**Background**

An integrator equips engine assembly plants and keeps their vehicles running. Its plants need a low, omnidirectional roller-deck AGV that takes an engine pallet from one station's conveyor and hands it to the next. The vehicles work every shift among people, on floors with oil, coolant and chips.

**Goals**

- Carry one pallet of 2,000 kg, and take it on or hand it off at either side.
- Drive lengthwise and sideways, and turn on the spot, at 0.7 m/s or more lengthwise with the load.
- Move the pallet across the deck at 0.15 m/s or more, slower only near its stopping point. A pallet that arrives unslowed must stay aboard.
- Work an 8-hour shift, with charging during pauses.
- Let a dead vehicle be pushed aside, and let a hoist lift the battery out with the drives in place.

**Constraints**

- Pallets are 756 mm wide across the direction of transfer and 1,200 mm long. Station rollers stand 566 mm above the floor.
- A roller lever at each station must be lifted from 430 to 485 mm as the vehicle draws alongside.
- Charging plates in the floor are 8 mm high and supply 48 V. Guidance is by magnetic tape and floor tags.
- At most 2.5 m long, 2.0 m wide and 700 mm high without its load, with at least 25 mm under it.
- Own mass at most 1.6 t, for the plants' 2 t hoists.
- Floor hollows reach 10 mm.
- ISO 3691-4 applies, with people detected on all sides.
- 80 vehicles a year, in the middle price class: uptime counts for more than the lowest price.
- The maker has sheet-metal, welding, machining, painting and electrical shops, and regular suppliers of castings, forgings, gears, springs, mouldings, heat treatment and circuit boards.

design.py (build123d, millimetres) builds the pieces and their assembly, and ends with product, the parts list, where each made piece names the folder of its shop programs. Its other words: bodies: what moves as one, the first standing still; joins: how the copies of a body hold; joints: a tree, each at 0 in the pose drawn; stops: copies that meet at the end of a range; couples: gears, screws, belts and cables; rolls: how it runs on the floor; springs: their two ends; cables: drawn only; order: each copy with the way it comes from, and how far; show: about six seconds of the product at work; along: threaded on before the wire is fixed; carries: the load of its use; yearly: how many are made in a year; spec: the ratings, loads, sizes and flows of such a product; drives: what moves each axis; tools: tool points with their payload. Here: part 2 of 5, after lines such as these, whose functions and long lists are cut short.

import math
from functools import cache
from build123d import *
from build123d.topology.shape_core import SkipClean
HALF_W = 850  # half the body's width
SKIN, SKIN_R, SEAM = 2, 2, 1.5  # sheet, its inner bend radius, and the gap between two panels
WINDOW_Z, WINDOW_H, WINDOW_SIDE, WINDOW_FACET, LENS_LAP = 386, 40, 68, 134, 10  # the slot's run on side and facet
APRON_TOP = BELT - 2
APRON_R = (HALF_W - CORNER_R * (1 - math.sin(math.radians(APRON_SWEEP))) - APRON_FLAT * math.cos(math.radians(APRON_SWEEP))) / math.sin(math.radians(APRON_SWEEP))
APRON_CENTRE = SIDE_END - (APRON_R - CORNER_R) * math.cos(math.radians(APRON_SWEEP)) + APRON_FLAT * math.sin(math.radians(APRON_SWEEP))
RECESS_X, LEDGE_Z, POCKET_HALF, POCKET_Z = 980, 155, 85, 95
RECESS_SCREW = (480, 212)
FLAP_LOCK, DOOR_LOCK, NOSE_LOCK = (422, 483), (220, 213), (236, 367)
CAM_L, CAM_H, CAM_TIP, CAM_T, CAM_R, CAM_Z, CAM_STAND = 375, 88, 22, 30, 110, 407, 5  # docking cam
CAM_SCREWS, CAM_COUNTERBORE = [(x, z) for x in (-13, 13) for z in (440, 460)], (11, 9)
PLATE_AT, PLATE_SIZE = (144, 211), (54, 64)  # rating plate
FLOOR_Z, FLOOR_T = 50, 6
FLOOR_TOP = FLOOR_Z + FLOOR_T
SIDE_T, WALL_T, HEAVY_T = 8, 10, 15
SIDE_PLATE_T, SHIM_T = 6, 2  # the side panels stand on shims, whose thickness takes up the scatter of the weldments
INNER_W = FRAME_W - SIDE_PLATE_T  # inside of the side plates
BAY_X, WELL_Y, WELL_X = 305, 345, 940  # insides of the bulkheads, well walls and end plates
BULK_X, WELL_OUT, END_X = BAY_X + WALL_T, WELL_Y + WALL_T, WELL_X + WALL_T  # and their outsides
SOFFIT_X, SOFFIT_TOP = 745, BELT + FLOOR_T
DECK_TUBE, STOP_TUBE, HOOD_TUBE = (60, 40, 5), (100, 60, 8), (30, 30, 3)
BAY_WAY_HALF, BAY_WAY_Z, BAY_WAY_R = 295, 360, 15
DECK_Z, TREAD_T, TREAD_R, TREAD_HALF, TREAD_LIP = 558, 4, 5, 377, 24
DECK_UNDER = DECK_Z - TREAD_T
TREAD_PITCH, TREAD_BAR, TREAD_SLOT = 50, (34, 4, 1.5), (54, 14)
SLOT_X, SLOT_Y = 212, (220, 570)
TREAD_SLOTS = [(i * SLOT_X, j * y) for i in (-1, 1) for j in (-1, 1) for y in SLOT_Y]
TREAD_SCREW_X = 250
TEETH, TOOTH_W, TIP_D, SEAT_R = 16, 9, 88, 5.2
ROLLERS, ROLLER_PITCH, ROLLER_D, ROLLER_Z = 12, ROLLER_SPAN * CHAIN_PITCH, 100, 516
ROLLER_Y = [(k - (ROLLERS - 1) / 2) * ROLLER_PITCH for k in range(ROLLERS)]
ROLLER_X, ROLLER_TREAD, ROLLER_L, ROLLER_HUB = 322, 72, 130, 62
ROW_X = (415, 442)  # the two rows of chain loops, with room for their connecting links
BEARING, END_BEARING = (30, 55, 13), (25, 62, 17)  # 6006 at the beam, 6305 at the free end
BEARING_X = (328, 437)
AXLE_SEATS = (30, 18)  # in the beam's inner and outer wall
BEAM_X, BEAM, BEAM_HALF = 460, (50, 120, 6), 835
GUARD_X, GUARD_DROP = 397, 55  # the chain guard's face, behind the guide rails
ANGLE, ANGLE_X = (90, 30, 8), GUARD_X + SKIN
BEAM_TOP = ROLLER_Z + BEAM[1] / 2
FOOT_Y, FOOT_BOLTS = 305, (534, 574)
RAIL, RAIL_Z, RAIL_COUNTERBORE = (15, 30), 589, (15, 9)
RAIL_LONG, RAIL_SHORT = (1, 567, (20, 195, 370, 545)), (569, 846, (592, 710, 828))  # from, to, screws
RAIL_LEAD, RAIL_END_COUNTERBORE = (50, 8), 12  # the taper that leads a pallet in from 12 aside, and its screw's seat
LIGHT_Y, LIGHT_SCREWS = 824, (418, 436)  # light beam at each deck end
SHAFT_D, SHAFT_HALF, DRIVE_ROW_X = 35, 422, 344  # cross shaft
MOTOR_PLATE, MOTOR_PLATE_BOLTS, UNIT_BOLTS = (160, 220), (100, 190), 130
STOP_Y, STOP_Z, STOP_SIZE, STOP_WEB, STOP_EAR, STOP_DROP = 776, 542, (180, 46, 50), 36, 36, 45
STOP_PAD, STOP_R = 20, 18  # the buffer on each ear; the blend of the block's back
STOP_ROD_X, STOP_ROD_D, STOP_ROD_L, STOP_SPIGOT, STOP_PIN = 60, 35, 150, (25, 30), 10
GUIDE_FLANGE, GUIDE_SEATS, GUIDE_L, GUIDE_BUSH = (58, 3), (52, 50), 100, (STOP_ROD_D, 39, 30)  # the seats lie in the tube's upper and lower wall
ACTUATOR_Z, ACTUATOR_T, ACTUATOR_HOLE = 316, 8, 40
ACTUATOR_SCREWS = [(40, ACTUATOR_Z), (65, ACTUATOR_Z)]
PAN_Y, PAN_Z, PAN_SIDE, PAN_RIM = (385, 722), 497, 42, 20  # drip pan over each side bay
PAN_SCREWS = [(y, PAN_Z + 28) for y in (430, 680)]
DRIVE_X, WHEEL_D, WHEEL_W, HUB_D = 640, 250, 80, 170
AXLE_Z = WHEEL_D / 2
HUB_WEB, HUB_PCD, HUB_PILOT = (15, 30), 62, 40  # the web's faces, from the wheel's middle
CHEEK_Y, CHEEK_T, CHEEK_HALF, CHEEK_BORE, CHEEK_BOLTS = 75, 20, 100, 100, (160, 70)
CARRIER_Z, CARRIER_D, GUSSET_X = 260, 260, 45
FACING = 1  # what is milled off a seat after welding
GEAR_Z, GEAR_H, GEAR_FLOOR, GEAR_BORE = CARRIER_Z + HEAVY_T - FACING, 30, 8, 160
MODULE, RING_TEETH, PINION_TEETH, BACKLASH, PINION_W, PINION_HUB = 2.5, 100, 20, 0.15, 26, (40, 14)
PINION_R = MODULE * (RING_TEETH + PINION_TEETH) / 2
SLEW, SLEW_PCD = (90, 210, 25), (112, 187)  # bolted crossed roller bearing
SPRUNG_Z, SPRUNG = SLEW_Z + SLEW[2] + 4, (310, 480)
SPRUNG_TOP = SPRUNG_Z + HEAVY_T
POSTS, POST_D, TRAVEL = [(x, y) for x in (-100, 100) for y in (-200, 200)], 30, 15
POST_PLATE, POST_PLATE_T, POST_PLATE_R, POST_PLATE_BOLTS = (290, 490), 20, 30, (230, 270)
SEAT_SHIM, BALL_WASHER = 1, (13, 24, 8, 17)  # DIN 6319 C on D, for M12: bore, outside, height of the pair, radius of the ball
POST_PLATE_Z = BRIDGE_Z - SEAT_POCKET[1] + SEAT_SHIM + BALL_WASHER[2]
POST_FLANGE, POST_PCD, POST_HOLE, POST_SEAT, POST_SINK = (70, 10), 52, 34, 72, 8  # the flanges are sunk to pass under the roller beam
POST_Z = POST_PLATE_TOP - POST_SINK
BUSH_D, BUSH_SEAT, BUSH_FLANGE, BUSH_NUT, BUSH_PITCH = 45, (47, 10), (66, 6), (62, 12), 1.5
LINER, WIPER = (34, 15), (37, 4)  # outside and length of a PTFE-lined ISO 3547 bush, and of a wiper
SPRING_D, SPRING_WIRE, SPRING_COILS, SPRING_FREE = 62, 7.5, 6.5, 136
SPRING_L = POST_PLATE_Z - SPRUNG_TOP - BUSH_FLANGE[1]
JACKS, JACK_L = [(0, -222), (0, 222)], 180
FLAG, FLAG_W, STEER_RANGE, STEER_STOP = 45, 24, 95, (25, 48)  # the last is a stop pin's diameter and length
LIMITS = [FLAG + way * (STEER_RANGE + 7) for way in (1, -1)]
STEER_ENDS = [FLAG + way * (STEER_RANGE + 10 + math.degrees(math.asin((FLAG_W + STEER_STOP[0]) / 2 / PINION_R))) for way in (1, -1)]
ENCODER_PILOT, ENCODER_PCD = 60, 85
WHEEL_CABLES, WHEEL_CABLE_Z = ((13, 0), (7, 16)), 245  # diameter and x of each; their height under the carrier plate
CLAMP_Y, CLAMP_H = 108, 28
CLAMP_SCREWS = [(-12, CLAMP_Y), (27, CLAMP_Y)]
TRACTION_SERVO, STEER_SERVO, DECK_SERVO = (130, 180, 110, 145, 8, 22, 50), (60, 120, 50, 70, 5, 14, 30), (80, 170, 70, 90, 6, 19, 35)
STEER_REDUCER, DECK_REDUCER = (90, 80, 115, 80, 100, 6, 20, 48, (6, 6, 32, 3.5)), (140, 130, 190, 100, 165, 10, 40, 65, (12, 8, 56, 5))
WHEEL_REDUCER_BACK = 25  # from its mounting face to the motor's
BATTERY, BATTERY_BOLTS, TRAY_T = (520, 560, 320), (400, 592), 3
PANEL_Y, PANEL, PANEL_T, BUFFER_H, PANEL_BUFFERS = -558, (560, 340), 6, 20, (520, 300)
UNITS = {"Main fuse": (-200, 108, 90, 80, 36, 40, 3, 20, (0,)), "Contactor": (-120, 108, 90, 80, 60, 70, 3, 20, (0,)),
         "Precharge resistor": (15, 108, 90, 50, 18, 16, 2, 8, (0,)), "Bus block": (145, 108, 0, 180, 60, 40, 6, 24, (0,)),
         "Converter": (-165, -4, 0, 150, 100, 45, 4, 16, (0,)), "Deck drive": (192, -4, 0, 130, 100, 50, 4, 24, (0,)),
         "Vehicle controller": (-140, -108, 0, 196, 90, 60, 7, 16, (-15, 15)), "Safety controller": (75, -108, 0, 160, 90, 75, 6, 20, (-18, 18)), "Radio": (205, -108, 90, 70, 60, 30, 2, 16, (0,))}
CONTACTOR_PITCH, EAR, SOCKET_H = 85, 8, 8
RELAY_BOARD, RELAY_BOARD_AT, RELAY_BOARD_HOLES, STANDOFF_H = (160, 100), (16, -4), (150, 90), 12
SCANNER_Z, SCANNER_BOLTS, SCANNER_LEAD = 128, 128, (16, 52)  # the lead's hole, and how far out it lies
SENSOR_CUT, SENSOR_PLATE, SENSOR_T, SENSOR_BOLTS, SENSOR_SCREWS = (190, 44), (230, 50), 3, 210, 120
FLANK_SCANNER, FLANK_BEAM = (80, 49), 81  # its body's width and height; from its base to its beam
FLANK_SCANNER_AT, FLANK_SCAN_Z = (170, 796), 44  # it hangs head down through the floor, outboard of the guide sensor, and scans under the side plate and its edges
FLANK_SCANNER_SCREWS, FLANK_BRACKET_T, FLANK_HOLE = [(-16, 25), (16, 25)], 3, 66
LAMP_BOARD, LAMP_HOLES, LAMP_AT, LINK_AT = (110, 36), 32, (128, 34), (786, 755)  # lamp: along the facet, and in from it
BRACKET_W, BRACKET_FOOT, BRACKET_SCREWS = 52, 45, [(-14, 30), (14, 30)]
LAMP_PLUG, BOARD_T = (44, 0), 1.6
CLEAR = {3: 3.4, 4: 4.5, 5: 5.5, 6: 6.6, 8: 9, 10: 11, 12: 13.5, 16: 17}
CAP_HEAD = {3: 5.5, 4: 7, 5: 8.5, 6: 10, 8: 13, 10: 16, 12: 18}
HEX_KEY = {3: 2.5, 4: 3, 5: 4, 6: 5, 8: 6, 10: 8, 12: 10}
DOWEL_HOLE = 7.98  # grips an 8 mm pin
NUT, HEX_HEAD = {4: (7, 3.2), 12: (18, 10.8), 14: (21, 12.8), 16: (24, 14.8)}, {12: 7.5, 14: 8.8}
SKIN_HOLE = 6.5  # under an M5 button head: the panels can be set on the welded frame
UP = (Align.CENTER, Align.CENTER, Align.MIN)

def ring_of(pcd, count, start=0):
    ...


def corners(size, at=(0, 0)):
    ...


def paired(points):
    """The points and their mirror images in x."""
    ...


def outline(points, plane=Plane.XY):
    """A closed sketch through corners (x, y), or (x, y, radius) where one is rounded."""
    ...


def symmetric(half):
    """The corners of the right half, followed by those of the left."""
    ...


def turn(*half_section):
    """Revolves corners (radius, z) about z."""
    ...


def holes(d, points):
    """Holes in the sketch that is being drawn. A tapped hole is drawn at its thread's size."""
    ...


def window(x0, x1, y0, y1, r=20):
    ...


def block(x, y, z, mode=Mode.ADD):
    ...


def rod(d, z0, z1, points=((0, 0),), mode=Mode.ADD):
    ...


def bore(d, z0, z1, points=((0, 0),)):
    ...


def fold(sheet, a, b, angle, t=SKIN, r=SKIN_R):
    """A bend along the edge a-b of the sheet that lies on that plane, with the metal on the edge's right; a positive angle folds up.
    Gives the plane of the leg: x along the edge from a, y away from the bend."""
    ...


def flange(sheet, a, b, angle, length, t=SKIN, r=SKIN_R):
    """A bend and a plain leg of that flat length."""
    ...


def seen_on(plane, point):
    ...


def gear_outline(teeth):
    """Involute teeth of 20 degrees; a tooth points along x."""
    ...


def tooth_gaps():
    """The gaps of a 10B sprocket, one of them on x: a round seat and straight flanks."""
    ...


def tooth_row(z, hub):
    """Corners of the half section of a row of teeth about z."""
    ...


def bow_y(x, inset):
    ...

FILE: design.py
@cache
def make_ledge():
    """Half the floor of the scanner's recess."""
    r, back = APRON_R - SKIN, RECESS_X - 14
    inner, outer = (APRON_CENTRE + math.sqrt(r ** 2 - POCKET_HALF ** 2), POCKET_HALF), (back + 5, bow_y(back + 5, SKIN))
    with BuildPart() as ledge:
        with BuildSketch():
            with BuildLine():
                Polyline(outer, (back, outer[1]), (back, POCKET_HALF), inner)
                RadiusArc(inner, outer, -r)
            make_face()
        extrude(amount=SKIN)
    return ledge.part


@cache
def make_recess_wall():
    end = bow_y(RECESS_X, SKIN)
    with BuildPart() as wall:
        with BuildSketch():
            add(outline([(POCKET_HALF, LEDGE_Z), (end, LEDGE_Z), (end, APRON_TOP), (POCKET_HALF, APRON_TOP)]))
            holes(SKIN_HOLE, [RECESS_SCREW])
        extrude(amount=SKIN)
    return wall.part


@cache
def make_scanner_pocket():
    """Black lining behind the scanner; it lies on the end plate."""
    half, foot, deep = POCKET_HALF - 0.5 - SKIN - SKIN_R, POCKET_Z + SKIN + SKIN_R, APRON_CENTRE + APRON_R - END_X - 10
    with BuildPart() as pocket:
        with BuildSketch():
            add(outline(symmetric([(half, foot), (half, APRON_TOP)])))
            holes(CLEAR[6], paired([(SCANNER_BOLTS / 2, SCANNER_Z)]))
        extrude(amount=SKIN)
        leg, high = fold(Plane.XY, (half, APRON_TOP), (half, foot + 2), 90), APRON_TOP - foot - 2
        with BuildSketch(leg):
            add(outline([(0, 0), (high, 0), (high, deep), (APRON_TOP - LEDGE_Z, deep), (APRON_TOP - LEDGE_Z, RECESS_X - END_X - 4), (0, RECESS_X - END_X - 4)]))
        extrude(amount=SKIN)
        mirror(about=Plane.YZ)
        with Locations(leg):
            bore(SCANNER_LEAD[0], 0, SKIN, [(APRON_TOP - SCANNER_Z, SCANNER_LEAD[1] - SKIN)])
        flange(Plane.XY, (half - 2, foot), (2 - half, foot), 90, deep)
    return pocket.part


@cache
def make_docking_cam():
    """Two ramps for a roller at the station."""
    with BuildPart() as cam:
        extrude(outline([(-CAM_L / 2, 0, 3), (CAM_L / 2, 0, 3), (CAM_L / 2, CAM_TIP, 5), (0, CAM_H, CAM_R), (-CAM_L / 2, CAM_TIP, 5)]), CAM_T)
        with Locations(*[(x, z - CAM_Z, CAM_T) for x, z in CAM_SCREWS]):
            CounterBoreHole(CLEAR[6] / 2, CAM_COUNTERBORE[0] / 2, CAM_COUNTERBORE[1])
    return cam.part


@cache
def make_cam_spacer():
    with BuildPart() as spacer:
        with BuildSketch():
            with Locations((0, 450 - CAM_Z)):
                RectangleRounded(70, 50, 8)
            holes(CLEAR[6], [(x, z - CAM_Z) for x, z in CAM_SCREWS])
        extrude(amount=CAM_STAND)
    return spacer.part


@cache
def make_rating_plate():
    with BuildPart() as plate:
        with BuildSketch():
            RectangleRounded(*PLATE_SIZE, 3)
        extrude(amount=1)
    return plate.part


# ================================================================ deck
STOP_CUT = (STOP_SIZE[0] + 6, STOP_SIZE[1] + STOP_PAD + 6)
STOP_CUT_Y = STOP_Y + STOP_WEB / 2 - (STOP_SIZE[1] + STOP_PAD) / 2
ROLLER_NOTCH = 2 * math.ceil(math.sqrt((ROLLER_D / 2 + 2) ** 2 - (DECK_UNDER - ROLLER_Z) ** 2))
NOTCH_DEEP, TREAD_END = TREAD_HALF - ROLLER_X + 3, HALF_W + 2 - TREAD_R
TREAD_SCREWS = [(x, y) for x in (-TREAD_SCREW_X, TREAD_SCREW_X) for y in (-WELL_Y - SIDE_T / 2, WELL_Y + SIDE_T / 2)]


def tread_bars():
    """(x, y, angle) of each raised bar; they keep clear of the openings."""
    clear = [(x, y, 30, 50) for x, y in TREAD_SLOTS] + [(x, y, 30, 30) for x, y in TREAD_SCREWS]
    clear += [(0, way * STOP_CUT_Y, STOP_CUT[0] / 2 + 22, STOP_CUT[1] / 2 + 22) for way in (-1, 1)]
    clear += [(way * TREAD_HALF, y, TREAD_HALF - ROLLER_X + 24, ROLLER_NOTCH / 2 + 22) for way in (-1, 1) for y in ROLLER_Y]
    grid = [(i * TREAD_PITCH, j * TREAD_PITCH, 45 if (i + j) % 2 else -45) for i in range(-7, 8) for j in range(-16, 17)]
    return [(x, y, a) for x, y, a in grid if not any(abs(x - u) < w and abs(y - v) < h for u, v, w, h in clear)]


@cache
def make_tread_plate():
    length, width, high = TREAD_BAR
    with BuildPart(mode=Mode.PRIVATE) as bar:
        with BuildSketch():
            Rectangle(length + 2 * high, width + 2 * high)
        extrude(amount=high, taper=45)
    with BuildPart() as plate:
        with BuildSketch():
            Rectangle(2 * TREAD_HALF, 2 * TREAD_END)
            with Locations(*[(way * TREAD_HALF, y) for way in (-1, 1) for y in ROLLER_Y]):
                Rectangle(2 * NOTCH_DEEP, ROLLER_NOTCH, mode=Mode.SUBTRACT)
            with Locations((0, -STOP_CUT_Y), (0, STOP_CUT_Y)):
                Rectangle(*STOP_CUT, mode=Mode.SUBTRACT)
            with Locations(*TREAD_SLOTS):
                SlotOverall(*TREAD_SLOT, rotation=90, mode=Mode.SUBTRACT)  # for the pallet sensors, and for lifting keys
        extrude(amount=TREAD_T)
        for way in (-1, 1):
            flange(Plane.XY, (-way * TREAD_HALF, way * TREAD_END), (way * TREAD_HALF, way * TREAD_END), -90, TREAD_LIP - TREAD_T - TREAD_R, TREAD_T, TREAD_R)
        with Locations(*[(x, y, TREAD_T) for x, y in TREAD_SCREWS]):
            CounterSinkHole(CLEAR[5] / 2, 5.6, counter_sink_angle=90)
    bars = [Location((x, y, 0), (0, 0, a)) * bar.part for x, y, a in tread_bars()]
    with SkipClean():
        return plate.part + [Pos(0, 0, TREAD_T) * b for b in bars] - bars


def guide_rail(start, end, screws):
    """Lies along x, with the face that guides the pallet up."""
    with BuildPart() as rail:
        block((start, end), (-RAIL[1] / 2, RAIL[1] / 2), (0, RAIL[0]))
        with Locations(*[(x, 0, RAIL[0]) for x in screws]):
            CounterBoreHole(CLEAR[8] / 2, RAIL_COUNTERBORE[0] / 2, RAIL_COUNTERBORE[1])
    return rail.part


@cache
def make_long_rail():
    return guide_rail(*RAIL_LONG)


@cache
def make_short_rail():
    (run, fall), end = RAIL_LEAD, RAIL_SHORT[1]
    with BuildPart() as rail:
        add(guide_rail(*RAIL_SHORT))
        bore(RAIL_COUNTERBORE[0], RAIL[0] - RAIL_END_COUNTERBORE, RAIL[0], [(RAIL_SHORT[2][-1], 0)])
        extrude(outline([(end - run, RAIL[0]), (end, RAIL[0] - fall), (end, RAIL[0])], Plane.XZ), RAIL[1], both=True, mode=Mode.SUBTRACT)
    return rail.part


@cache
def make_roller_beam():
    """. z runs through the stub axles' holes, from the outer wall toward the rollers."""
    wide, high, wall = BEAM
    with BuildPart() as beam:
        with BuildSketch(Plane.YZ):
            RectangleRounded(high, wide, 2 * wall)
            RectangleRounded(high - 2 * wall, wide - 2 * wall, wall, mode=Mode.SUBTRACT)
        extrude(amount=BEAM_HALF, both=True)
        bore(AXLE_SEATS[0], 0, wide, [(y, 0) for y in ROLLER_Y])
        bore(AXLE_SEATS[1], -wide, 0, [(y, 0) for y in ROLLER_Y])
    return beam.part


@cache
def make_guide_angle():
    """. Roofs the chains and carries the guide rails."""
    wide, high, wall = ANGLE
    with BuildPart() as angle:
        with BuildSketch(Plane.YZ):
            add(outline([(0, 0), (wide, 0), (wide, wall), (wall, wall), (wall, high), (0, high)]))
        extrude(amount=INNER_W - 2, both=True)
        bore(CLEAR[3], 0, wall, paired([(LIGHT_Y, x - ANGLE_X) for x in LIGHT_SCREWS]))
        bore(6, 0, wall, [(LIGHT_Y, sum(LIGHT_SCREWS) / 2 - ANGLE_X)])  # the light switch's lead
        with Locations(Plane.XZ):
            bore(8, -wall, 0, paired([(y, RAIL_Z - BEAM_TOP) for y in RAIL_LONG[2] + RAIL_SHORT[2]]))
    return angle.part


@cache
def make_chain_guard():
    """Shuts the gap under the guide rails. It drops over the rollers' hubs, and its lower corners leave room for the flaps' lock tongues."""
    end, tongue = INNER_W - 2, FLAP_LOCK[1] + 20
    with BuildPart() as guard:
        with BuildSketch():
            add(outline(symmetric([(end - 6, ROLLER_Z - GUARD_DROP), (end - 6, tongue), (end, tongue + 6), (end, RAIL_Z + RAIL[1] / 2)])))
            with Locations(*[(y, ROLLER_Z - GUARD_DROP) for y in ROLLER_Y]):
                SlotCenterToCenter(2 * GUARD_DROP, ROLLER_HUB + 6, rotation=90, mode=Mode.SUBTRACT)
            holes(CLEAR[8], paired([(y, RAIL_Z) for y in RAIL_LONG[2] + RAIL_SHORT[2]]))
            holes(10, paired([(LIGHT_Y, BEAM_TOP - 6)]))  # the light beam
        extrude(amount=SKIN)
    return guard.part


@cache
def make_beam_foot():
    with BuildPart() as foot:
        with BuildSketch():
            add(outline([(BEAM_X, -50), (FOOT_BOLTS[1] + 22, -50, 8), (FOOT_BOLTS[1] + 22, 50, 8), (BEAM_X, 50)]))
            holes(CLEAR[12], [(x, 0) for x in FOOT_BOLTS])
        extrude(amount=WALL_T)
    return foot.part


ROLLER_SEATS = [BEARING_X[0] + END_BEARING[2] - ROLLER_X, BEARING_X[1] - ROLLER_X]  # the shoulders, from the free end
ROLLER_OUTSIDE = ([(ROLLER_D / 2 - 2, 0), (ROLLER_D / 2, 2), (ROLLER_D / 2, ROLLER_TREAD - 1), (ROLLER_D / 2 - 1, ROLLER_TREAD), (ROLLER_HUB / 2, ROLLER_TREAD)]
                  + [p for x in ROW_X for p in tooth_row(x - ROLLER_X, ROLLER_HUB)] + [(ROLLER_HUB / 2, ROLLER_L)])
ROLLER_SEAT, END_SEAT = BEARING[1] / 2 - 0.01, END_BEARING[1] / 2 - 0.01  # N7
ROLLER_INSIDE = [(END_SEAT + 0.5, 0), (END_SEAT, 0.5), (END_SEAT, ROLLER_SEATS[0]), (20.5, ROLLER_SEATS[0]), (20.5, ROLLER_SEATS[1]),
                 (ROLLER_SEAT, ROLLER_SEATS[1]), (ROLLER_SEAT, ROLLER_L - 0.5), (ROLLER_SEAT + 0.5, ROLLER_L)]


@cache
def make_roller():
    with BuildPart() as roller:
        turn(*ROLLER_OUTSIDE, *reversed(ROLLER_INSIDE))
        for x in ROW_X:
            extrude(Plane.XY.offset(x - ROLLER_X - TOOTH_W / 2) * tooth_gaps(), TOOTH_W, dir=(0, 0, 1), mode=Mode.SUBTRACT)
    return roller.part


AXLE_SPACER = (35, 2, BEAM_X - BEARING_X[1] - BEARING[2] - 0.5)  # tube, wall, length
AXLE_GROOVE, AXLE_TIP = BEAM_X - BEARING_X[0], BEAM_X - ROLLER_X - 1
AXLE_SHOULDER, AXLE_THREAD, AXLE_END, CLIP_GROOVE = BEAM[2] - BEAM[0], 1 - BEAM[0], -BEAM[0] - 27, (23.9, 1.3)
AXLE_JOURNAL, AXLE_SHANK, AXLE_SPIGOT = BEARING[0] / 2 - 0.005, AXLE_SEATS[0] / 2 - 0.02, AXLE_SEATS[1] / 2 - 0.02
AXLE_SOCKET, AXLE_PILOT = (8, 10), (8.2, 13)  # for an ISO 2936 key of 8; the hole that it is broached in
END_JOURNAL, AXLE_STEP = END_BEARING[0] / 2 - 0.005, AXLE_GROOVE - END_BEARING[2] - 3  # the step stands clear of the free end's bearing
AXLE_NOSE = [(END_JOURNAL - 1, AXLE_TIP), (END_JOURNAL, AXLE_TIP - 1), (END_JOURNAL, AXLE_STEP), (AXLE_JOURNAL, AXLE_STEP - 2.5), (AXLE_JOURNAL, 3)]
AXLE_TAIL = [(6.5, AXLE_END), (8, AXLE_END + 1.5), (8, AXLE_THREAD), (AXLE_SPIGOT - 0.5, AXLE_THREAD), (AXLE_SPIGOT, AXLE_THREAD + 0.5), (AXLE_SPIGOT, AXLE_SHOULDER),
             (AXLE_SHANK - 0.5, AXLE_SHOULDER), (AXLE_SHANK, AXLE_SHOULDER + 0.5), (AXLE_SHANK, 1), (AXLE_JOURNAL, 3)]


@cache
def make_stub_axle():
    """The beam's face lies at z = 0; an M16 nut draws the shoulder against its far wall. A DIN 471 groove at the nose.
    A key in the tail's hexagon socket holds it while a ring spanner turns the nut, with the roller on or off."""
    with BuildPart() as axle:
        turn((0, AXLE_TIP), *AXLE_NOSE[:-1], *reversed(AXLE_TAIL), (0, AXLE_END))
        add(Pos(0, 0, AXLE_GROOVE) * sleeve(CLIP_GROOVE[0], END_BEARING[0] + 2, CLIP_GROOVE[1]), mode=Mode.SUBTRACT)
        bore(AXLE_PILOT[0], AXLE_END, AXLE_END + AXLE_PILOT[1])
        hex_socket(AXLE_SOCKET[0], AXLE_END + AXLE_SOCKET[1], AXLE_SOCKET[1])
    return axle.part


@cache
def make_axle_spacer():
    """. Stands between the inner bearing and the beam."""
    d, wall, length = AXLE_SPACER
    return sleeve(d - 2 * wall, d, length)


SHAFT_KEY, SHAFT_KEY_DEEP = (10, 8), 5  # DIN 6885
SPROCKET_L, DUPLEX_L = 30, 58
SHAFT_KEYS = [(14 - ROW_X[0], 32), (ROW_X[0] - 41, 90)]  # middle and length; the long one runs through two hubs


@cache
def make_cross_shaft():
    with BuildPart() as shaft:
        Cylinder(SHAFT_D / 2, 2 * SHAFT_HALF, rotation=(0, 90, 0))
        with BuildSketch(Plane.XY.offset(SHAFT_D / 2 - SHAFT_KEY_DEEP)):
            for x, length in SHAFT_KEYS:
                with Locations((x, 0)):
                    SlotOverall(length, SHAFT_KEY[0])
        extrude(amount=SHAFT_KEY_DEEP, mode=Mode.SUBTRACT)
    return shaft.part


@cache
def make_motor_plate():
    """. Its slots tension the drive chain."""
    with BuildPart() as plate:
        with BuildSketch():
            RectangleRounded(*MOTOR_PLATE, 12)
            Circle(DECK_REDUCER[3] / 2, mode=Mode.SUBTRACT)
            holes(DECK_REDUCER[5], ring_of(DECK_REDUCER[4], 4, 45))
            with Locations(*corners(MOTOR_PLATE_BOLTS)):
                SlotOverall(CLEAR[10] + 12, CLEAR[10], mode=Mode.SUBTRACT)
        extrude(amount=WALL_T)
    return plate.part


STOP_FACE = STOP_SIZE[1] - STOP_WEB / 2
STOP_OUTLINE = symmetric([(STOP_SIZE[0] / 2, -STOP_WEB / 2, STOP_R), (STOP_SIZE[0] / 2, STOP_FACE), (STOP_SIZE[0] / 2 - STOP_EAR, STOP_FACE), (STOP_SIZE[0] / 2 - STOP_EAR, STOP_WEB / 2, 9.5)])
STOP_RODS = paired([(STOP_ROD_X, 0)])
STOP_HOLE_DEEP, STOP_EYE, STOP_ROOT = STOP_SPIGOT[1] + 3, 19, 1.5  # the last is the radius at the root of a rod's spigot


@cache
def make_stop_block():
    """Its ears face the pallet and carry the buffers."""
    with BuildPart() as stop:
        extrude(outline(STOP_OUTLINE), STOP_SIZE[2], dir=(0, 0, 1))
        with Locations(*[Location((x, y, 0), (180, 0, 0)) for x, y in STOP_RODS]):
            CounterSinkHole(STOP_SPIGOT[0] / 2, STOP_SPIGOT[0] / 2 + STOP_ROOT, STOP_HOLE_DEEP, 90)
        bore(STOP_EYE, 0, STOP_HOLE_DEEP)  # the actuator's eye
        with Locations((0, 0, STOP_PIN)):
            Cylinder(DOWEL_HOLE / 2, STOP_WEB, rotation=(90, 0, 0), mode=Mode.SUBTRACT)
    return stop.part


STOP_ROD_FIT, STOP_ROD_RUN = STOP_SPIGOT[0] / 2 + 0.025, STOP_ROD_D / 2 - 0.1
STOP_ROD_SECTION = [(STOP_SPIGOT[0] / 2 - 0.5, STOP_SPIGOT[1]), (STOP_ROD_FIT, STOP_SPIGOT[1] - 1.5), (STOP_ROD_FIT, 0, STOP_ROOT), (STOP_ROD_RUN, 0),
                    (STOP_ROD_RUN, 1 - STOP_ROD_L), (STOP_ROD_RUN - 1, -STOP_ROD_L)]


@cache
def make_stop_rod():
    """. The pallet's blow bends it with 330 MPa, at the upper bush and at the spigot alike, against a yield of 750."""
    with BuildPart() as pin:
        turn((0, STOP_SPIGOT[1]), *STOP_ROD_SECTION, (0, -STOP_ROD_L))
    return pin.part


GUIDE_FOOT, GUIDE_FITS = GUIDE_FLANGE[1] - GUIDE_L, [d / 2 + 0.03 for d in GUIDE_SEATS]
GUIDE_OUTSIDE = [(GUIDE_SEATS[1] / 2 - 1.5, GUIDE_FOOT), (GUIDE_SEATS[1] / 2 - 0.5, GUIDE_FOOT + 1), (GUIDE_SEATS[1] / 2 - 0.5, -STOP_TUBE[1] - 5), (GUIDE_FITS[1], -STOP_TUBE[1] - 3),
                 (GUIDE_FITS[1], -STOP_TUBE[2] - 5), (GUIDE_FITS[0], -STOP_TUBE[2] - 1), (GUIDE_FITS[0], 0), (GUIDE_FLANGE[0] / 2, 0), (GUIDE_FLANGE[0] / 2, GUIDE_FLANGE[1])]
GUIDE_INSIDE = [(GUIDE_BUSH[1] / 2 + 0.5, GUIDE_FOOT), (GUIDE_BUSH[1] / 2, GUIDE_FOOT + 0.5), (GUIDE_BUSH[1] / 2, GUIDE_FLANGE[1] - 0.5), (GUIDE_BUSH[1] / 2 + 0.5, GUIDE_FLANGE[1])]


@cache
def make_stop_guide():
    """. A sleeve that is drawn into the stop tube down to its flange, with a bush in each end. The pallet's blow presses the upper one with 32 MPa, of 250 allowed."""
    with BuildPart() as guide:
        turn(*GUIDE_OUTSIDE, *reversed(GUIDE_INSIDE))
    return guide.part


@cache
def make_actuator_bracket():
    """. Lies on the side plate, with its leg beside the actuator's lug."""
    t, r, left = ACTUATOR_T, 12, 8
    to_eye = INNER_W - STOP_Y - t - r
    with BuildPart() as bracket:
        with BuildSketch():
            add(outline([(left + t + r, -16), (82, -16, 6), (82, 16, 6), (left + t + r, 16)]))
            holes(CLEAR[6], [(x, 0) for x, _ in ACTUATOR_SCREWS])
        extrude(amount=t)
        leg = flange(Plane.XY, (left + t + r, -16), (left + t + r, 16), 90, to_eye + 14, t, r)
        with Locations(leg):
            bore(8, 0, t, [(16, to_eye)])
    return bracket.part


PAN_HALF, PALLET_SENSOR_AT = BAY_X - SHIM_T, (SLOT_X, -SLOT_Y[1])


@cache
def make_drip_pan():
    """. Catches what falls through the deck over a side bay; its open corners drain down the bulkheads. It carries a pallet sensor."""
    knee = SKIN + SKIN_R
    x, y0, y1, gap = PAN_HALF - knee, knee - PAN_Y[1], -PAN_Y[0] - knee, 3
    with BuildPart() as pan:
        with BuildSketch():
            add(outline(symmetric([(x - gap, y0), (x - gap, y0 + gap), (x, y0 + gap), (x, y1 - gap), (x - gap, y1 - gap), (x - gap, y1)])))
        extrude(amount=SKIN)
        leg = flange(Plane.XY, (x, y1 - gap), (x, y0 + gap), 90, PAN_SIDE - knee)
        with Locations(leg):
            bore(SKIN_HOLE, 0, SKIN, [seen_on(leg, (x, -y, z - PAN_Z)) for y, z in PAN_SCREWS])
        mirror(about=Plane.YZ)
        bore(12.5, 0, SKIN, [PALLET_SENSOR_AT])
        for way, y in ((-1, y0), (1, y1)):
            flange(Plane.XY, (way * (gap - x), y), (way * (x - gap), y), 90, PAN_RIM - knee)
    return pan.part


# ================================================================ steered drive unit
SLEW_OUTER_BOLTS, SLEW_INNER_BOLTS = ring_of(SLEW_PCD[1], 12, 15), ring_of(SLEW_PCD[0], 12)
DOWELS = ring_of(SLEW_PCD[1], 2)
LIMIT_SWITCHES, STEER_STOPS = [polar(PINION_R, a) for a in LIMITS], [polar(PINION_R, a) for a in STEER_ENDS]
STEER_BOLTS = [(x, y + PINION_R) for x, y in ring_of(STEER_REDUCER[4], 4, 45)]
ENCODER_BOLTS = [(x, y - PINION_R) for x, y in ring_of(ENCODER_PCD, 4, 45)]


@cache
def make_sprung_plate():
    with BuildPart() as plate:
        with BuildSketch():
            RectangleRounded(*SPRUNG, 30)
            holes(SLEW[0], [(0, 0)])
            holes(STEER_REDUCER[3], [(0, PINION_R)])
            holes(ENCODER_PILOT, [(0, -PINION_R)])
            holes(BUSH_SEAT[0], POSTS)
            holes(CLEAR[8], SLEW_INNER_BOLTS)
            holes(STEER_REDUCER[5], STEER_BOLTS)
            holes(5, ENCODER_BOLTS)
            holes(12.5, LIMIT_SWITCHES)
            holes(CLEAR[12], STEER_STOPS)
            holes(12, JACKS)
        extrude(amount=HEAVY_T)
    return plate.part


STEER_STOP_THREAD = 22


@cache
def make_steering_stop():
    """Hangs under the sprung plate; the carrier's flag meets it 3 degrees past the limit switch."""
    with BuildPart() as pin:
        rod(STEER_STOP[0], -STEER_STOP[1], 0)
        bore(12, -STEER_STOP_THREAD, 0)
    return pin.part


STEER_HUB_OUTSIDE = [(SLEW[0] / 2 - 1, -10), (SLEW[0] / 2 - 0.02, -9), (SLEW[0] / 2 - 0.02, 0), (67, 0), (67, 4), (SLEW[0] / 2 - 0.02, 4), (SLEW[0] / 2 - 0.02, 13), (SLEW[0] / 2 - 1, 14)]
STEER_HUB_INSIDE = [(38, -10), (35, -7), (35, 11), (38, 14)]


@cache
def make_steering_hub():
    """Centres the bearing's inner ring on the sprung plate; the cables pass through it."""
    with BuildPart() as hub:
        turn(*STEER_HUB_OUTSIDE, *reversed(STEER_HUB_INSIDE))
        bore(CLEAR[8], 0, 4, SLEW_INNER_BOLTS)
    return hub.part


RING_INSIDE = [(GEAR_BORE / 2, 0), (GEAR_BORE / 2, GEAR_FLOOR), (SLEW[1] / 2 + 0.02, GEAR_FLOOR), (SLEW[1] / 2 + 0.02, GEAR_H - 1), (SLEW[1] / 2 + 1, GEAR_H)]


@cache
def make_ring_gear():
    with BuildPart() as gear:
        extrude(gear_outline(RING_TEETH), GEAR_H, dir=(0, 0, 1))
        revolve(outline([(0, 0), *RING_INSIDE, (0, GEAR_H)], Plane.XZ), Axis.Z, mode=Mode.SUBTRACT)
        bore(CLEAR[8], 0, GEAR_FLOOR, SLEW_OUTER_BOLTS)
        bore(8, 0, GEAR_FLOOR, DOWELS)
    return gear.part


ENCODER_SHAFT, STEER_KEY_TOP = 10, STEER_REDUCER[6] / 2 + 2.8
SET_SCREW_Z = PINION_W + PINION_HUB[1] / 2


def pinion(shaft, keyed):
    with BuildPart() as gear:
        extrude(gear_outline(PINION_TEETH), PINION_W, dir=(0, 0, 1))
        rod(PINION_HUB[0], PINION_W, PINION_W + PINION_HUB[1])
        bore(shaft, 0, PINION_W + PINION_HUB[1])
        if keyed:
            block((0, STEER_KEY_TOP), (-3, 3), (0, PINION_W + PINION_HUB[1]), Mode.SUBTRACT)  # DIN 6885, 6 x 6
        with Locations(Plane.YZ):
            bore(5, 0, PINION_HUB[0], [(0, SET_SCREW_Z)])
    return gear.part


@cache
def make_steering_pinion():
    return pinion(STEER_REDUCER[6], True)


@cache
def make_encoder_pinion():
    return pinion(ENCODER_SHAFT, False)


CARRIER_ISLAND, CARRIER_HOLDS = GEAR_BORE - 4, paired([(50, 0)])


@cache
def make_carrier_plate():
    """The ring gear's seat is faced after welding, round an island with two holes that hold the plate down."""
    with BuildPart() as plate:
        with BuildSketch():
            Circle(CARRIER_D / 2)
            with Locations(polar(CARRIER_D / 2, FLAG)):
                RectangleRounded(64, FLAG_W, 4, rotation=FLAG)  # flag for the limit switches and the stops
            window(-28, 28, -38, 70, 14)  # cable way
            holes(5, CLAMP_SCREWS)
            holes(8, SLEW_OUTER_BOLTS)
            holes(DOWEL_HOLE, DOWELS)
            holes(7, CARRIER_HOLDS)
        extrude(amount=HEAVY_T)
        add(Pos(0, 0, HEAVY_T - FACING) * sleeve(CARRIER_ISLAND, 2 * CARRIER_D, FACING), mode=Mode.SUBTRACT)
    return plate.part


@cache
def make_carrier_cheek():
    """Its origin lies on the wheel's axis."""
    top = CARRIER_Z - AXLE_Z
    with BuildPart() as cheek:
        with BuildSketch():
            add(outline(symmetric([(CHEEK_HALF, -75, 30), (CHEEK_HALF, top), (30, top), (30, top - 45, 12)])))
            Circle(CHEEK_BORE / 2, mode=Mode.SUBTRACT)
            holes(12, corners(CHEEK_BOLTS))
        extrude(amount=CHEEK_T)
    return cheek.part


@cache
def make_gusset():
    with BuildPart() as gusset:
        extrude(outline([(0, -8), (0, -62), (10, -62), (42, -10), (42, 0), (8, 0)]), WALL_T, dir=(0, 0, 1))
    return gusset.part


HUB_OUTSIDE = [(HUB_D / 2 - 1, -WHEEL_W / 2), (HUB_D / 2 + 0.12, 3 - WHEEL_W / 2), (HUB_D / 2 + 0.12, WHEEL_W / 2 - 3), (HUB_D / 2 - 1, WHEEL_W / 2)]
HUB_INSIDE = [(70, -WHEEL_W / 2), (70, HUB_WEB[0]), (HUB_PILOT / 2 + 1, HUB_WEB[0]), (HUB_PILOT / 2, HUB_WEB[0] + 1), (HUB_PILOT / 2, HUB_WEB[1]), (70, HUB_WEB[1]), (70, WHEEL_W / 2)]
HUB_BOLTS = ring_of(HUB_PCD, 6)


@cache
def make_wheel_hub():
    """The rim takes a DIN 7845 press-on tyre, 250/80-170."""
    with BuildPart() as hub:
        turn(*HUB_OUTSIDE, *reversed(HUB_INSIDE))
        bore(CLEAR[10], *HUB_WEB, HUB_BOLTS)
    return hub.part


POST_BOLTS = ring_of(POST_PCD, 4, 45)

@cache
def make_post_plate():
    """Carries the four guide posts and backs the springs. Its seats are faced and bored in one set-up, and it is bolted in, so that no weld bends it."""
    with BuildPart() as plate:
        with BuildSketch():
            RectangleRounded(*POST_PLATE, POST_PLATE_R)
            window(-60, 60, -PINION_R - 50, PINION_R + 50, 40)  # steering motor, encoder and cables
            holes(CLEAR[12], JACKS + corners(POST_PLATE_BOLTS))
            holes(8, [(x + u, y + v) for x, y in POSTS for u, v in POST_BOLTS])
        extrude(amount=POST_PLATE_T)
        bore(POST_SEAT, POST_PLATE_T - POST_SINK, POST_PLATE_T, POSTS)
        with Locations(*[(x, y, POST_PLATE_T - POST_SINK) for x, y in POSTS]):
            CounterSinkHole(POST_HOLE / 2, POST_HOLE / 2 + 1, counter_sink_angle=90)
    return plate.part


BUSH_L, BUSH_TAIL = POST_PLATE_Z - TRAVEL - SPRUNG_TOP, HEAVY_T + BUSH_NUT[1] + 3  # above and below the sprung plate's top
POST_L, POST_THREAD, POST_RUN, POST_NECK = POST_Z - SPRUNG_TOP + BUSH_TAIL + TRAVEL, 25, POST_D / 2 - 0.15, (POST_HOLE - 0.04, 10)
POST_SHANK = [(POST_RUN - 1, -POST_L), (POST_RUN, 1 - POST_L), (POST_RUN, -POST_NECK[1] - 2), (POST_NECK[0] / 2, -POST_NECK[1]), (POST_NECK[0] / 2, 0, 1), (POST_FLANGE[0] / 2, 0)]
POST_TOP = [(POST_FLANGE[0] / 2, POST_FLANGE[1] - 1), (POST_FLANGE[0] / 2 - 1, POST_FLANGE[1])]


@cache
def make_guide_post():
    """Its neck is the pilot in the post plate, and its flange takes 330 N m when the tyre skids. A washer on its foot stops the drop.
    Its 0.3 of play in the liners covers what the springs bend both plates."""
    with BuildPart() as post:
        turn((0, -POST_L), *POST_SHANK, *POST_TOP, (0, POST_FLANGE[1]))
        bore(CLEAR[8], 0, POST_FLANGE[1], POST_BOLTS)
        bore(12, -POST_L, POST_THREAD - POST_L)
    return post.part


BUSH_OUTSIDE = [(BUSH_D / 2 - 1, -BUSH_TAIL), (BUSH_D / 2, 1 - BUSH_TAIL), (BUSH_D / 2, -BUSH_SEAT[1] - 1), (BUSH_SEAT[0] / 2 - 0.015, -BUSH_SEAT[1]),
                (BUSH_SEAT[0] / 2 - 0.015, 0), (BUSH_FLANGE[0] / 2, 0), (BUSH_FLANGE[0] / 2, BUSH_FLANGE[1]),
                (BUSH_D / 2 - 0.5, BUSH_FLANGE[1]), (BUSH_D / 2 - 0.5, BUSH_L - 0.5), (BUSH_D / 2 - 1, BUSH_L)]
WIPER_SEAT = [(WIPER[0] / 2 + 0.3, 0), (WIPER[0] / 2, 0.3), (WIPER[0] / 2, WIPER[1]), (LINER[0] / 2 + 0.5, WIPER[1]), (LINER[0] / 2, WIPER[1] + 0.5)]  # in from either end
BUSH_INSIDE = [(r, z - BUSH_TAIL) for r, z in WIPER_SEAT] + [(r, BUSH_L - z) for r, z in reversed(WIPER_SEAT)]


@cache
def make_guide_bush():
    """An M45 x 1.5 nut draws its flange down on the sprung plate. It seats and guides the spring, and its top stops the rise.
    Each end holds a PTFE liner behind a wiper, and the room between them is packed with grease."""
    with BuildPart() as bush:
        turn(*BUSH_OUTSIDE, *reversed(BUSH_INSIDE))
    return bush.part


@cache
def make_spring():
    """A coil with closed ends, drawn as the tube that it fills"""
    return sleeve(SPRING_D - 2 * SPRING_WIRE, SPRING_D, SPRING_L)


# ================================================================ carriers of the electrics, and boards
@cache
def make_battery_tray():
    half, end = BATTERY[0] / 2 + 1, BATTERY_BOLTS[1] / 2 + 16
    with BuildPart() as tray:
        with BuildSketch():
            Rectangle(2 * half, 2 * end)
            holes(8, corners(BATTERY_BOLTS))
        extrude(amount=TRAY_T)
        for way in (-1, 1):
            flange(Plane.XY, (way * half, way * end), (way * half, -way * end), 90, 40, TRAY_T, TRAY_T)
    return tray.part


def unit_seats(name):
    """Where a unit stands on the control plate, from the plate's middle."""
    x, y, turned = UNITS[name][:3]
    return [Location((x + k * CONTACTOR_PITCH, y, 0), (0, 0, turned)) for k in range(1 + (name == "Contactor"))]


UNIT_SCREWS = [tuple((seat * Pos(way * (UNITS[name][3] / 2 + EAR), 0)).position)[:2] for name in UNITS for seat in unit_seats(name) for way in (-1, 1)]
STANDOFF_D = 4.2


@cache
def make_control_plate():
    with BuildPart() as plate:
        with BuildSketch():
            RectangleRounded(*PANEL, 10)
            holes(CLEAR[6], corners(PANEL_BUFFERS))
            holes(5, UNIT_SCREWS)
            holes(STANDOFF_D, corners(RELAY_BOARD_HOLES, RELAY_BOARD_AT))
        extrude(amount=PANEL_T)
    return plate.part


@cache
def make_sensor_plate():
    """Aluminium, so that the sensor under it sees the floor's magnets."""
    with BuildPart() as plate:
        with BuildSketch():
            RectangleRounded(*SENSOR_PLATE, 5)
            holes(CLEAR[5], paired([(SENSOR_BOLTS / 2, 0)]))
            holes(CLEAR[4], paired([(SENSOR_SCREWS / 2, 0)]))
            holes(14, [(0, 0)])
        extrude(amount=SENSOR_T)
    return plate.part


def angle_bracket(t, d, points):
    """Its upright's outer face lies on y = 0; holes of this size stand in it at the points (x, z)."""
    half, knee = BRACKET_W / 2, 2 * t
    with BuildPart() as bracket:
        with BuildSketch():
            add(outline([(-half, knee), (half, knee), (half, BRACKET_FOOT, 5), (-half, BRACKET_FOOT, 5)]))
            holes(CLEAR[6], BRACKET_SCREWS)
        extrude(amount=t)
        leg = flange(Plane.XY, (half, knee), (-half, knee), 90, points[0][1] - knee + 12, t, t)
        with Locations(leg):
            bore(d, 0, t, [(half - x, z - knee) for x, z in points])
    return bracket.part


@cache
def make_lamp_bracket():
    return angle_bracket(SKIN, STANDOFF_D, paired([(LAMP_HOLES / 2, WINDOW_Z - SOFFIT_TOP)]))


@cache
def make_flank_bracket():
    return angle_bracket(FLANK_BRACKET_T, CLEAR[5], [(x, FLANK_SCAN_Z + FLANK_BEAM - z - FLOOR_TOP) for x, z in FLANK_SCANNER_SCREWS])


def bare_board(size, points):
    with BuildPart() as board:
        with BuildSketch():
            Rectangle(*size)
            holes(3.2, points)
        extrude(amount=BOARD_T)
    return board.part


@cache
def make_relay_board():
    return bare_board(RELAY_BOARD, corners(RELAY_BOARD_HOLES))


@cache
def make_lamp_board():
    return bare_board(LAMP_BOARD, paired([(LAMP_HOLES / 2, 0)]))


# ================================================================ standard parts
def hex_socket(flats, top, deep):
    with BuildSketch(Plane.XY.offset(top)) as key:
        RegularPolygon(flats / 2, 6, major_radius=False)
    extrude(key.sketch, -deep, mode=Mode.SUBTRACT)


def shank(d, length):
    return [(0, -length), (d / 2 - 0.1 * d, -length), (d / 2, 0.1 * d - length)]


@cache
def make_cap_screw(d, length):
    with BuildPart() as screw:
        turn(*shank(d, length), (d / 2, 0), (CAP_HEAD[d] / 2, 0), (CAP_HEAD[d] / 2, 0.9 * d), (CAP_HEAD[d] / 2 - 0.1 * d, d), (0, d))
        hex_socket(HEX_KEY[d], d, 0.55 * d)
    return screw.part


@cache
def make_button_screw(d, length):
    r, high = {5: 4.75, 8: 7}[d], 0.55 * d
    with BuildPart() as screw:
        turn(*shank(d, length), (d / 2, 0), (r, 0), (r, 0.08 * d), (0.78 * r, 0.4 * d, 0.6 * d), (0.38 * d, high), (0, high))
        hex_socket(HEX_KEY[d] - 1, high, 0.34 * d)
    return screw.part


@cache
def make_countersunk_screw(d, length):
    with BuildPart() as screw:
        turn(*shank(d, length), (d / 2, -0.62 * d), (1.12 * d, 0), (0, 0))
        hex_socket(HEX_KEY[d] - 1, 0, 0.44 * d)
    return screw.part


@cache
def make_set_screw(d, length):
    with BuildPart() as screw:
        turn(*shank(d, length), (d / 2, 0), (0, 0))
        hex_socket(d / 2, 0, 0.39 * length)
    return screw.part


def hexagon(flats, z0, z1):
    with BuildSketch(Plane.XY.offset(z0)) as head:
        RegularPolygon(flats / 2, 6, major_radius=False)
    extrude(head.sketch, z1 - z0)


@cache
def make_hex_bolt(d, length):
    with BuildPart() as bolt:
        turn(*shank(d, length), (d / 2, 0), (0, 0))
        hexagon(NUT[d][0], 0, HEX_HEAD[d])
    return bolt.part


@cache
def make_lock_nut(d):
    flats, high = NUT[d]
    with BuildPart() as nut:
        hexagon(flats, 0, high)
        turn((0, high), (0.47 * flats, high), (0.4 * flats, high + 0.3 * d), (0, high + 0.3 * d))
        bore(d, 0, high + 0.3 * d)
    return nut.part


@cache
def make_shaft_nut():
    wide, high = BUSH_NUT
    with BuildPart() as nut:
        with BuildSketch():
            Circle(wide / 2)
            Circle(BUSH_D / 2, mode=Mode.SUBTRACT)
            with PolarLocations(wide / 2, 4):
                Rectangle(5, 6, mode=Mode.SUBTRACT)  # for a hook spanner
        extrude(amount=high)
    return nut.part


@cache
def make_nut(d, flats=None, high=None):
    with BuildPart() as nut:
        hexagon(flats or NUT[d][0], 0, high or NUT[d][1])
        bore(d, 0, high or NUT[d][1])
    return nut.part


@cache
def sleeve(inside, outside, length):
    with BuildPart() as tube:
        rod(outside, 0, length)
        bore(inside, 0, length)
    return tube.part


CONE_SEAT = [(7.1, 0), (BALL_WASHER[1] / 2, 0), (BALL_WASHER[1] / 2, 5), (10, 5), (7.1, 5 - 2.9 * math.tan(math.radians(30)))]


@cache
def make_cone_washer():
    with BuildPart() as washer:
        turn(*CONE_SEAT)
    return washer.part


@cache
def make_ball_washer():
    """Lies in the cone washer, whose foot is z = 0."""
    inside, outside, high, ball = BALL_WASHER
    r, z = CONE_SEAT[3]
    with BuildPart() as washer:
        with Locations((0, 0, z - r * math.tan(math.radians(30)) + ball / math.cos(math.radians(30)))):
            Sphere(ball)
        rod(outside, 0, high, mode=Mode.INTERSECT)
        bore(inside, 0, high)
    return washer.part


@cache
def make_stop_bush():
    inside, outside, length = GUIDE_BUSH
    return sleeve(inside, outside + 0.05, length)  # ISO 3547, in an H7 seat


@cache
def make_liner():
    return sleeve(POST_D, LINER[0] + 0.05, LINER[1])


@cache
def make_wiper():
    return sleeve(2 * POST_RUN - 0.1, WIPER[0] + 0.1, WIPER[1])


@cache
def make_stop_buffer():
    """Its back lies on y = 0."""
    with BuildPart() as pad:
        extrude(outline(symmetric([(STOP_EAR / 2, 0), (STOP_EAR / 2, STOP_PAD, 3)])), STOP_SIZE[2], dir=(0, 0, 1))
    return pad.part


@cache
def make_dowel(d, length):
    with BuildPart() as pin:
        Cylinder(d / 2, length, align=UP)
        chamfer(pin.edges().filter_by(GeomType.CIRCLE), 0.1 * d)
    return pin.part


@cache
def make_key(wide, high, length):
    with BuildPart() as key:
        with BuildSketch():
            SlotOverall(length, wide - 0.03)  # h9
        extrude(amount=high)
    return key.part


@cache
def make_circlip():
    with BuildPart() as clip:
        with BuildSketch():
            Circle(14.95)
            with Locations((0, -13.5)):
                RectangleRounded(12, 5.6, 1.5)
            Circle(11.95, mode=Mode.SUBTRACT)
            Rectangle(4.2, 20, align=(Align.CENTER, Align.MAX), mode=Mode.SUBTRACT)
        extrude(amount=1.2)
    return clip.part


@cache
def make_clinch_stud():  # M4 x 12
    with BuildPart() as stud:
        turn((0, 0), (2, 0), (2, 11.5), (1.55, 12), (0, 12))
    return stud.part


@cache
def make_grommet(hole, wall, lip):
    r = hole / 2
    with BuildPart() as grommet:
        turn((r - lip, -2), (r + lip, -2), (r + lip, 0), (r, 0), (r, wall), (r + lip, wall), (r + lip, wall + 2), (r - lip, wall + 2))
    return grommet.part


@cache
def make_cable_clamp():
    """Its two halves are drawn as one"""
    with BuildPart() as clamp:
        block((CLAMP_SCREWS[0][0] - 7, CLAMP_SCREWS[1][0] + 7), (CLAMP_Y - 8, CLAMP_Y + 8), (-CLAMP_H, 0))
        bore(CLEAR[5], -CLAMP_H, 0, CLAMP_SCREWS)
        with Locations(Plane.XZ.offset(-CLAMP_Y)):
            for d, x in WHEEL_CABLES:
                bore(d + 0.5, -8, 8, [(x, WHEEL_CABLE_Z - CARRIER_Z)])
    return clamp.part


@cache
def make_edge_trim():
    """Lies along x on the edge of a plate."""
    half = BAY_WAY_HALF - BAY_WAY_R
    with BuildPart() as trim:
        block((-half, half), (-SIDE_T / 2 - 2, SIDE_T / 2 + 2), (-12, 2))
        block((-half, half), (0.1 - SIDE_T / 2, SIDE_T / 2 - 0.1), (-12, 0), Mode.SUBTRACT)
    return trim.part


@cache
def make_buffer():
    with BuildPart() as buffer:
        rod(25, 0, BUFFER_H)
        rod(6, -FLOOR_T, 0)
        bore(6, BUFFER_H - 8, BUFFER_H)
    return buffer.part


# ================================================================ bought units
@cache
def make_servo_case(flange_w, length, pilot, pcd, bolt, shaft, shaft_l):
    """Its face seats on z = 0 and its shaft points along z; the power and encoder sockets stand on y."""
    with BuildPart() as case:
        with BuildSketch():
            RectangleRounded(flange_w, flange_w, 4)
            holes(CLEAR[bolt], ring_of(pcd, 4, 45))
        extrude(amount=-10)
        with BuildSketch(Plane.XY.offset(-10)):
            Rectangle(flange_w, flange_w)
            holes(2 * bolt + 4, ring_of(pcd, 4, 45))
            with Locations(*ring_of(flange_w * math.sqrt(2), 4, 45)):
                Rectangle(flange_w - pcd * math.sqrt(0.5) + bolt, flange_w - pcd * math.sqrt(0.5) + bolt, mode=Mode.SUBTRACT)
        extrude(amount=10 - 0.85 * length)
        rod(0.75 * flange_w, -length, -0.85 * length)  # encoder cap
        rod(pilot - 0.04, 0, 3)
        with Locations(Plane.XZ):
            rod(20, -flange_w / 2 - SOCKET_H, 0, [(0, -0.45 * length), (0, -0.72 * length)])
        bore(shaft + 0.1, -0.8 * length, 3)
        bore(0.5 * flange_w + 1, -0.6 * length, -19)
    return case.part


@cache
def make_servo_rotor(flange_w, length, pilot, pcd, bolt, shaft, shaft_l):
    with BuildPart() as rotor:
        rod(shaft, 0.5 - 0.8 * length, shaft_l)
        rod(0.5 * flange_w, 0.1 - 0.6 * length, -19.1)
        block((0, shaft / 2 + 2.4), (-2.5, 2.5), (8, shaft_l - 3))  # its key
    return rotor.part


def motor_seat(servo, z):
    """The tapped face of a reducer that takes this servo, at z, facing down."""
    bore(servo[2], z, z + 4)
    bore(servo[5] + 22.1, z + 9.9, z + 18.1)  # the input's bearing
    bore(servo[4], z, z + 2 * servo[4], ring_of(servo[3], 4, 45))


@cache
def make_reducer_case(reducer, servo):
    """Its flange seats on z = 0 and its shaft points along z."""
    flange_w, body, length, pilot, pcd, bolt, shaft = reducer[:7]
    with BuildPart() as case:
        with BuildSketch():
            RectangleRounded(flange_w, flange_w, 6)
            holes(CLEAR[bolt], ring_of(pcd, 4, 45))
        extrude(amount=-10)
        rod(body, 22 - length, -10)
        block((-servo[0] / 2, servo[0] / 2), (-servo[0] / 2, servo[0] / 2), (-length, 22 - length))
        rod(pilot - 0.04, 0, 3)
        motor_seat(servo, -length)
        bore(servo[5] + 12.1, -length, -length / 2)
        bore(0.7 * body + 0.1, -length / 2, -15)
        bore(shaft + 0.1, -15, 3)
    return case.part


@cache
def make_reducer_input(servo, length):
    """Sun gear with the keyed hub that takes the servo's shaft; z = 0 is the servo's face."""
    with BuildPart() as sun:
        rod(servo[5] + 12, 5, length)
        rod(servo[5] + 22, 10, 18)  # its bearing
        bore(servo[5], 5, servo[6] + 1)
        block((0, servo[5] / 2 + 2.6), (-2.5, 2.5), (5, servo[6] + 1), Mode.SUBTRACT)
    return sun.part


def key_seat(reducer):
    """Where the key lies in a reducer's shaft."""
    shaft, shaft_l, (_, _, length, deep) = reducer[6:]
    return Plane((shaft / 2 - deep, 0, shaft_l - 5 - length / 2), x_dir=(0, 0, 1), z_dir=(1, 0, 0))


@cache
def make_reducer_output(reducer):
    _, body, length, _, _, _, shaft, shaft_l, key = reducer
    with BuildPart() as output:
        rod(0.7 * body, 0.1 - length / 2, -15.1)  # planet carrier
        rod(shaft - 0.02, -15.1, shaft_l)
        with BuildSketch(key_seat(reducer)):
            SlotOverall(key[2], key[0])
        extrude(amount=key[1], mode=Mode.SUBTRACT)
    return output.part


WHEEL_FLANGE = CHEEK_Y + HUB_WEB[0]  # from the wheel reducer's mounting face to its output's


@cache
def make_wheel_reducer_case():
    with BuildPart() as case:
        with BuildSketch():
            RectangleRounded(190, 130, 12)
            holes(CLEAR[12], corners(CHEEK_BOLTS))
        extrude(amount=-12)
        block((-65, 65), (-65, 65), (-WHEEL_REDUCER_BACK, -12))
        rod(CHEEK_BORE - 0.04, 0, WHEEL_FLANGE - 17)
        motor_seat(TRACTION_SERVO, -WHEEL_REDUCER_BACK)
        bore(TRACTION_SERVO[5] + 12.1, -WHEEL_REDUCER_BACK, 35)
        bore(76.1, 35, 60)
        bore(64.1, 60, WHEEL_FLANGE)
    return case.part


@cache
def make_wheel_reducer_output():
    with BuildPart() as output:
        turn((0, 35.1), (38, 35.1), (38, 59.9), (32, 59.9), (32, WHEEL_FLANGE - 16.5), (41, WHEEL_FLANGE - 16.5), (41, WHEEL_FLANGE),
             (HUB_PILOT / 2 - 0.02, WHEEL_FLANGE), (HUB_PILOT / 2 - 0.02, WHEEL_FLANGE + 8), (0, WHEEL_FLANGE + 8))
        bore(10, WHEEL_FLANGE - 16.5, WHEEL_FLANGE, HUB_BOLTS)
    return output.part


@cache
def make_tyre():
    with BuildPart() as tyre:
        turn((HUB_D / 2, -WHEEL_W / 2), (HUB_D / 2 + 8, -WHEEL_W / 2), (WHEEL_D / 2, 3 - WHEEL_W / 2, 5), (WHEEL_D / 2, WHEEL_W / 2 - 3, 5), (HUB_D / 2 + 8, WHEEL_W / 2), (HUB_D / 2, WHEEL_W / 2))
    return tyre.part


SLEW_RACE, SLEW_ROLLER = 73.75, 7


@cache
def make_slew_outer_ring():
    r, mid = SLEW_RACE + 0.25, SLEW[2] / 2
    with BuildPart() as ring:
        turn((r, 0), (SLEW[1] / 2 - 1, 0), (SLEW[1] / 2, 1), (SLEW[1] / 2, SLEW[2]), (r, SLEW[2]), (r, mid + SLEW_ROLLER), (r + SLEW_ROLLER, mid), (r, mid - SLEW_ROLLER))
        with Locations(*[(x, y, SLEW[2]) for x, y in SLEW_OUTER_BOLTS]):
            CounterBoreHole(CLEAR[8] / 2, 7, 8.6)
    return ring.part


@cache
def make_slew_inner_ring():
    r, mid = SLEW_RACE - 0.25, SLEW[2] / 2
    with BuildPart() as ring:
        turn((SLEW[0] / 2, 0), (r, 0), (r, mid - SLEW_ROLLER), (SLEW_RACE, mid - SLEW_ROLLER), (SLEW_RACE + SLEW_ROLLER, mid), (SLEW_RACE, mid + SLEW_ROLLER), (r, mid + SLEW_ROLLER), (r, SLEW[2]), (SLEW[0] / 2, SLEW[2]))
        bore(8, 0, SLEW[2], SLEW_INNER_BOLTS)
    return ring.part


@cache
def make_encoder_case():
    with BuildPart() as case:
        with BuildSketch():
            RectangleRounded(75, 75, 6)
            holes(CLEAR[5], ring_of(ENCODER_PCD, 4, 45))
        extrude(amount=-6)
        rod(58, -52, -6)
        rod(14, -52 - SOCKET_H, -52)
        rod(ENCODER_PILOT - 0.04, 0, 3)
        bore(ENCODER_SHAFT + 0.1, -10, 3)
        bore(30.1, -30, -10)
    return case.part
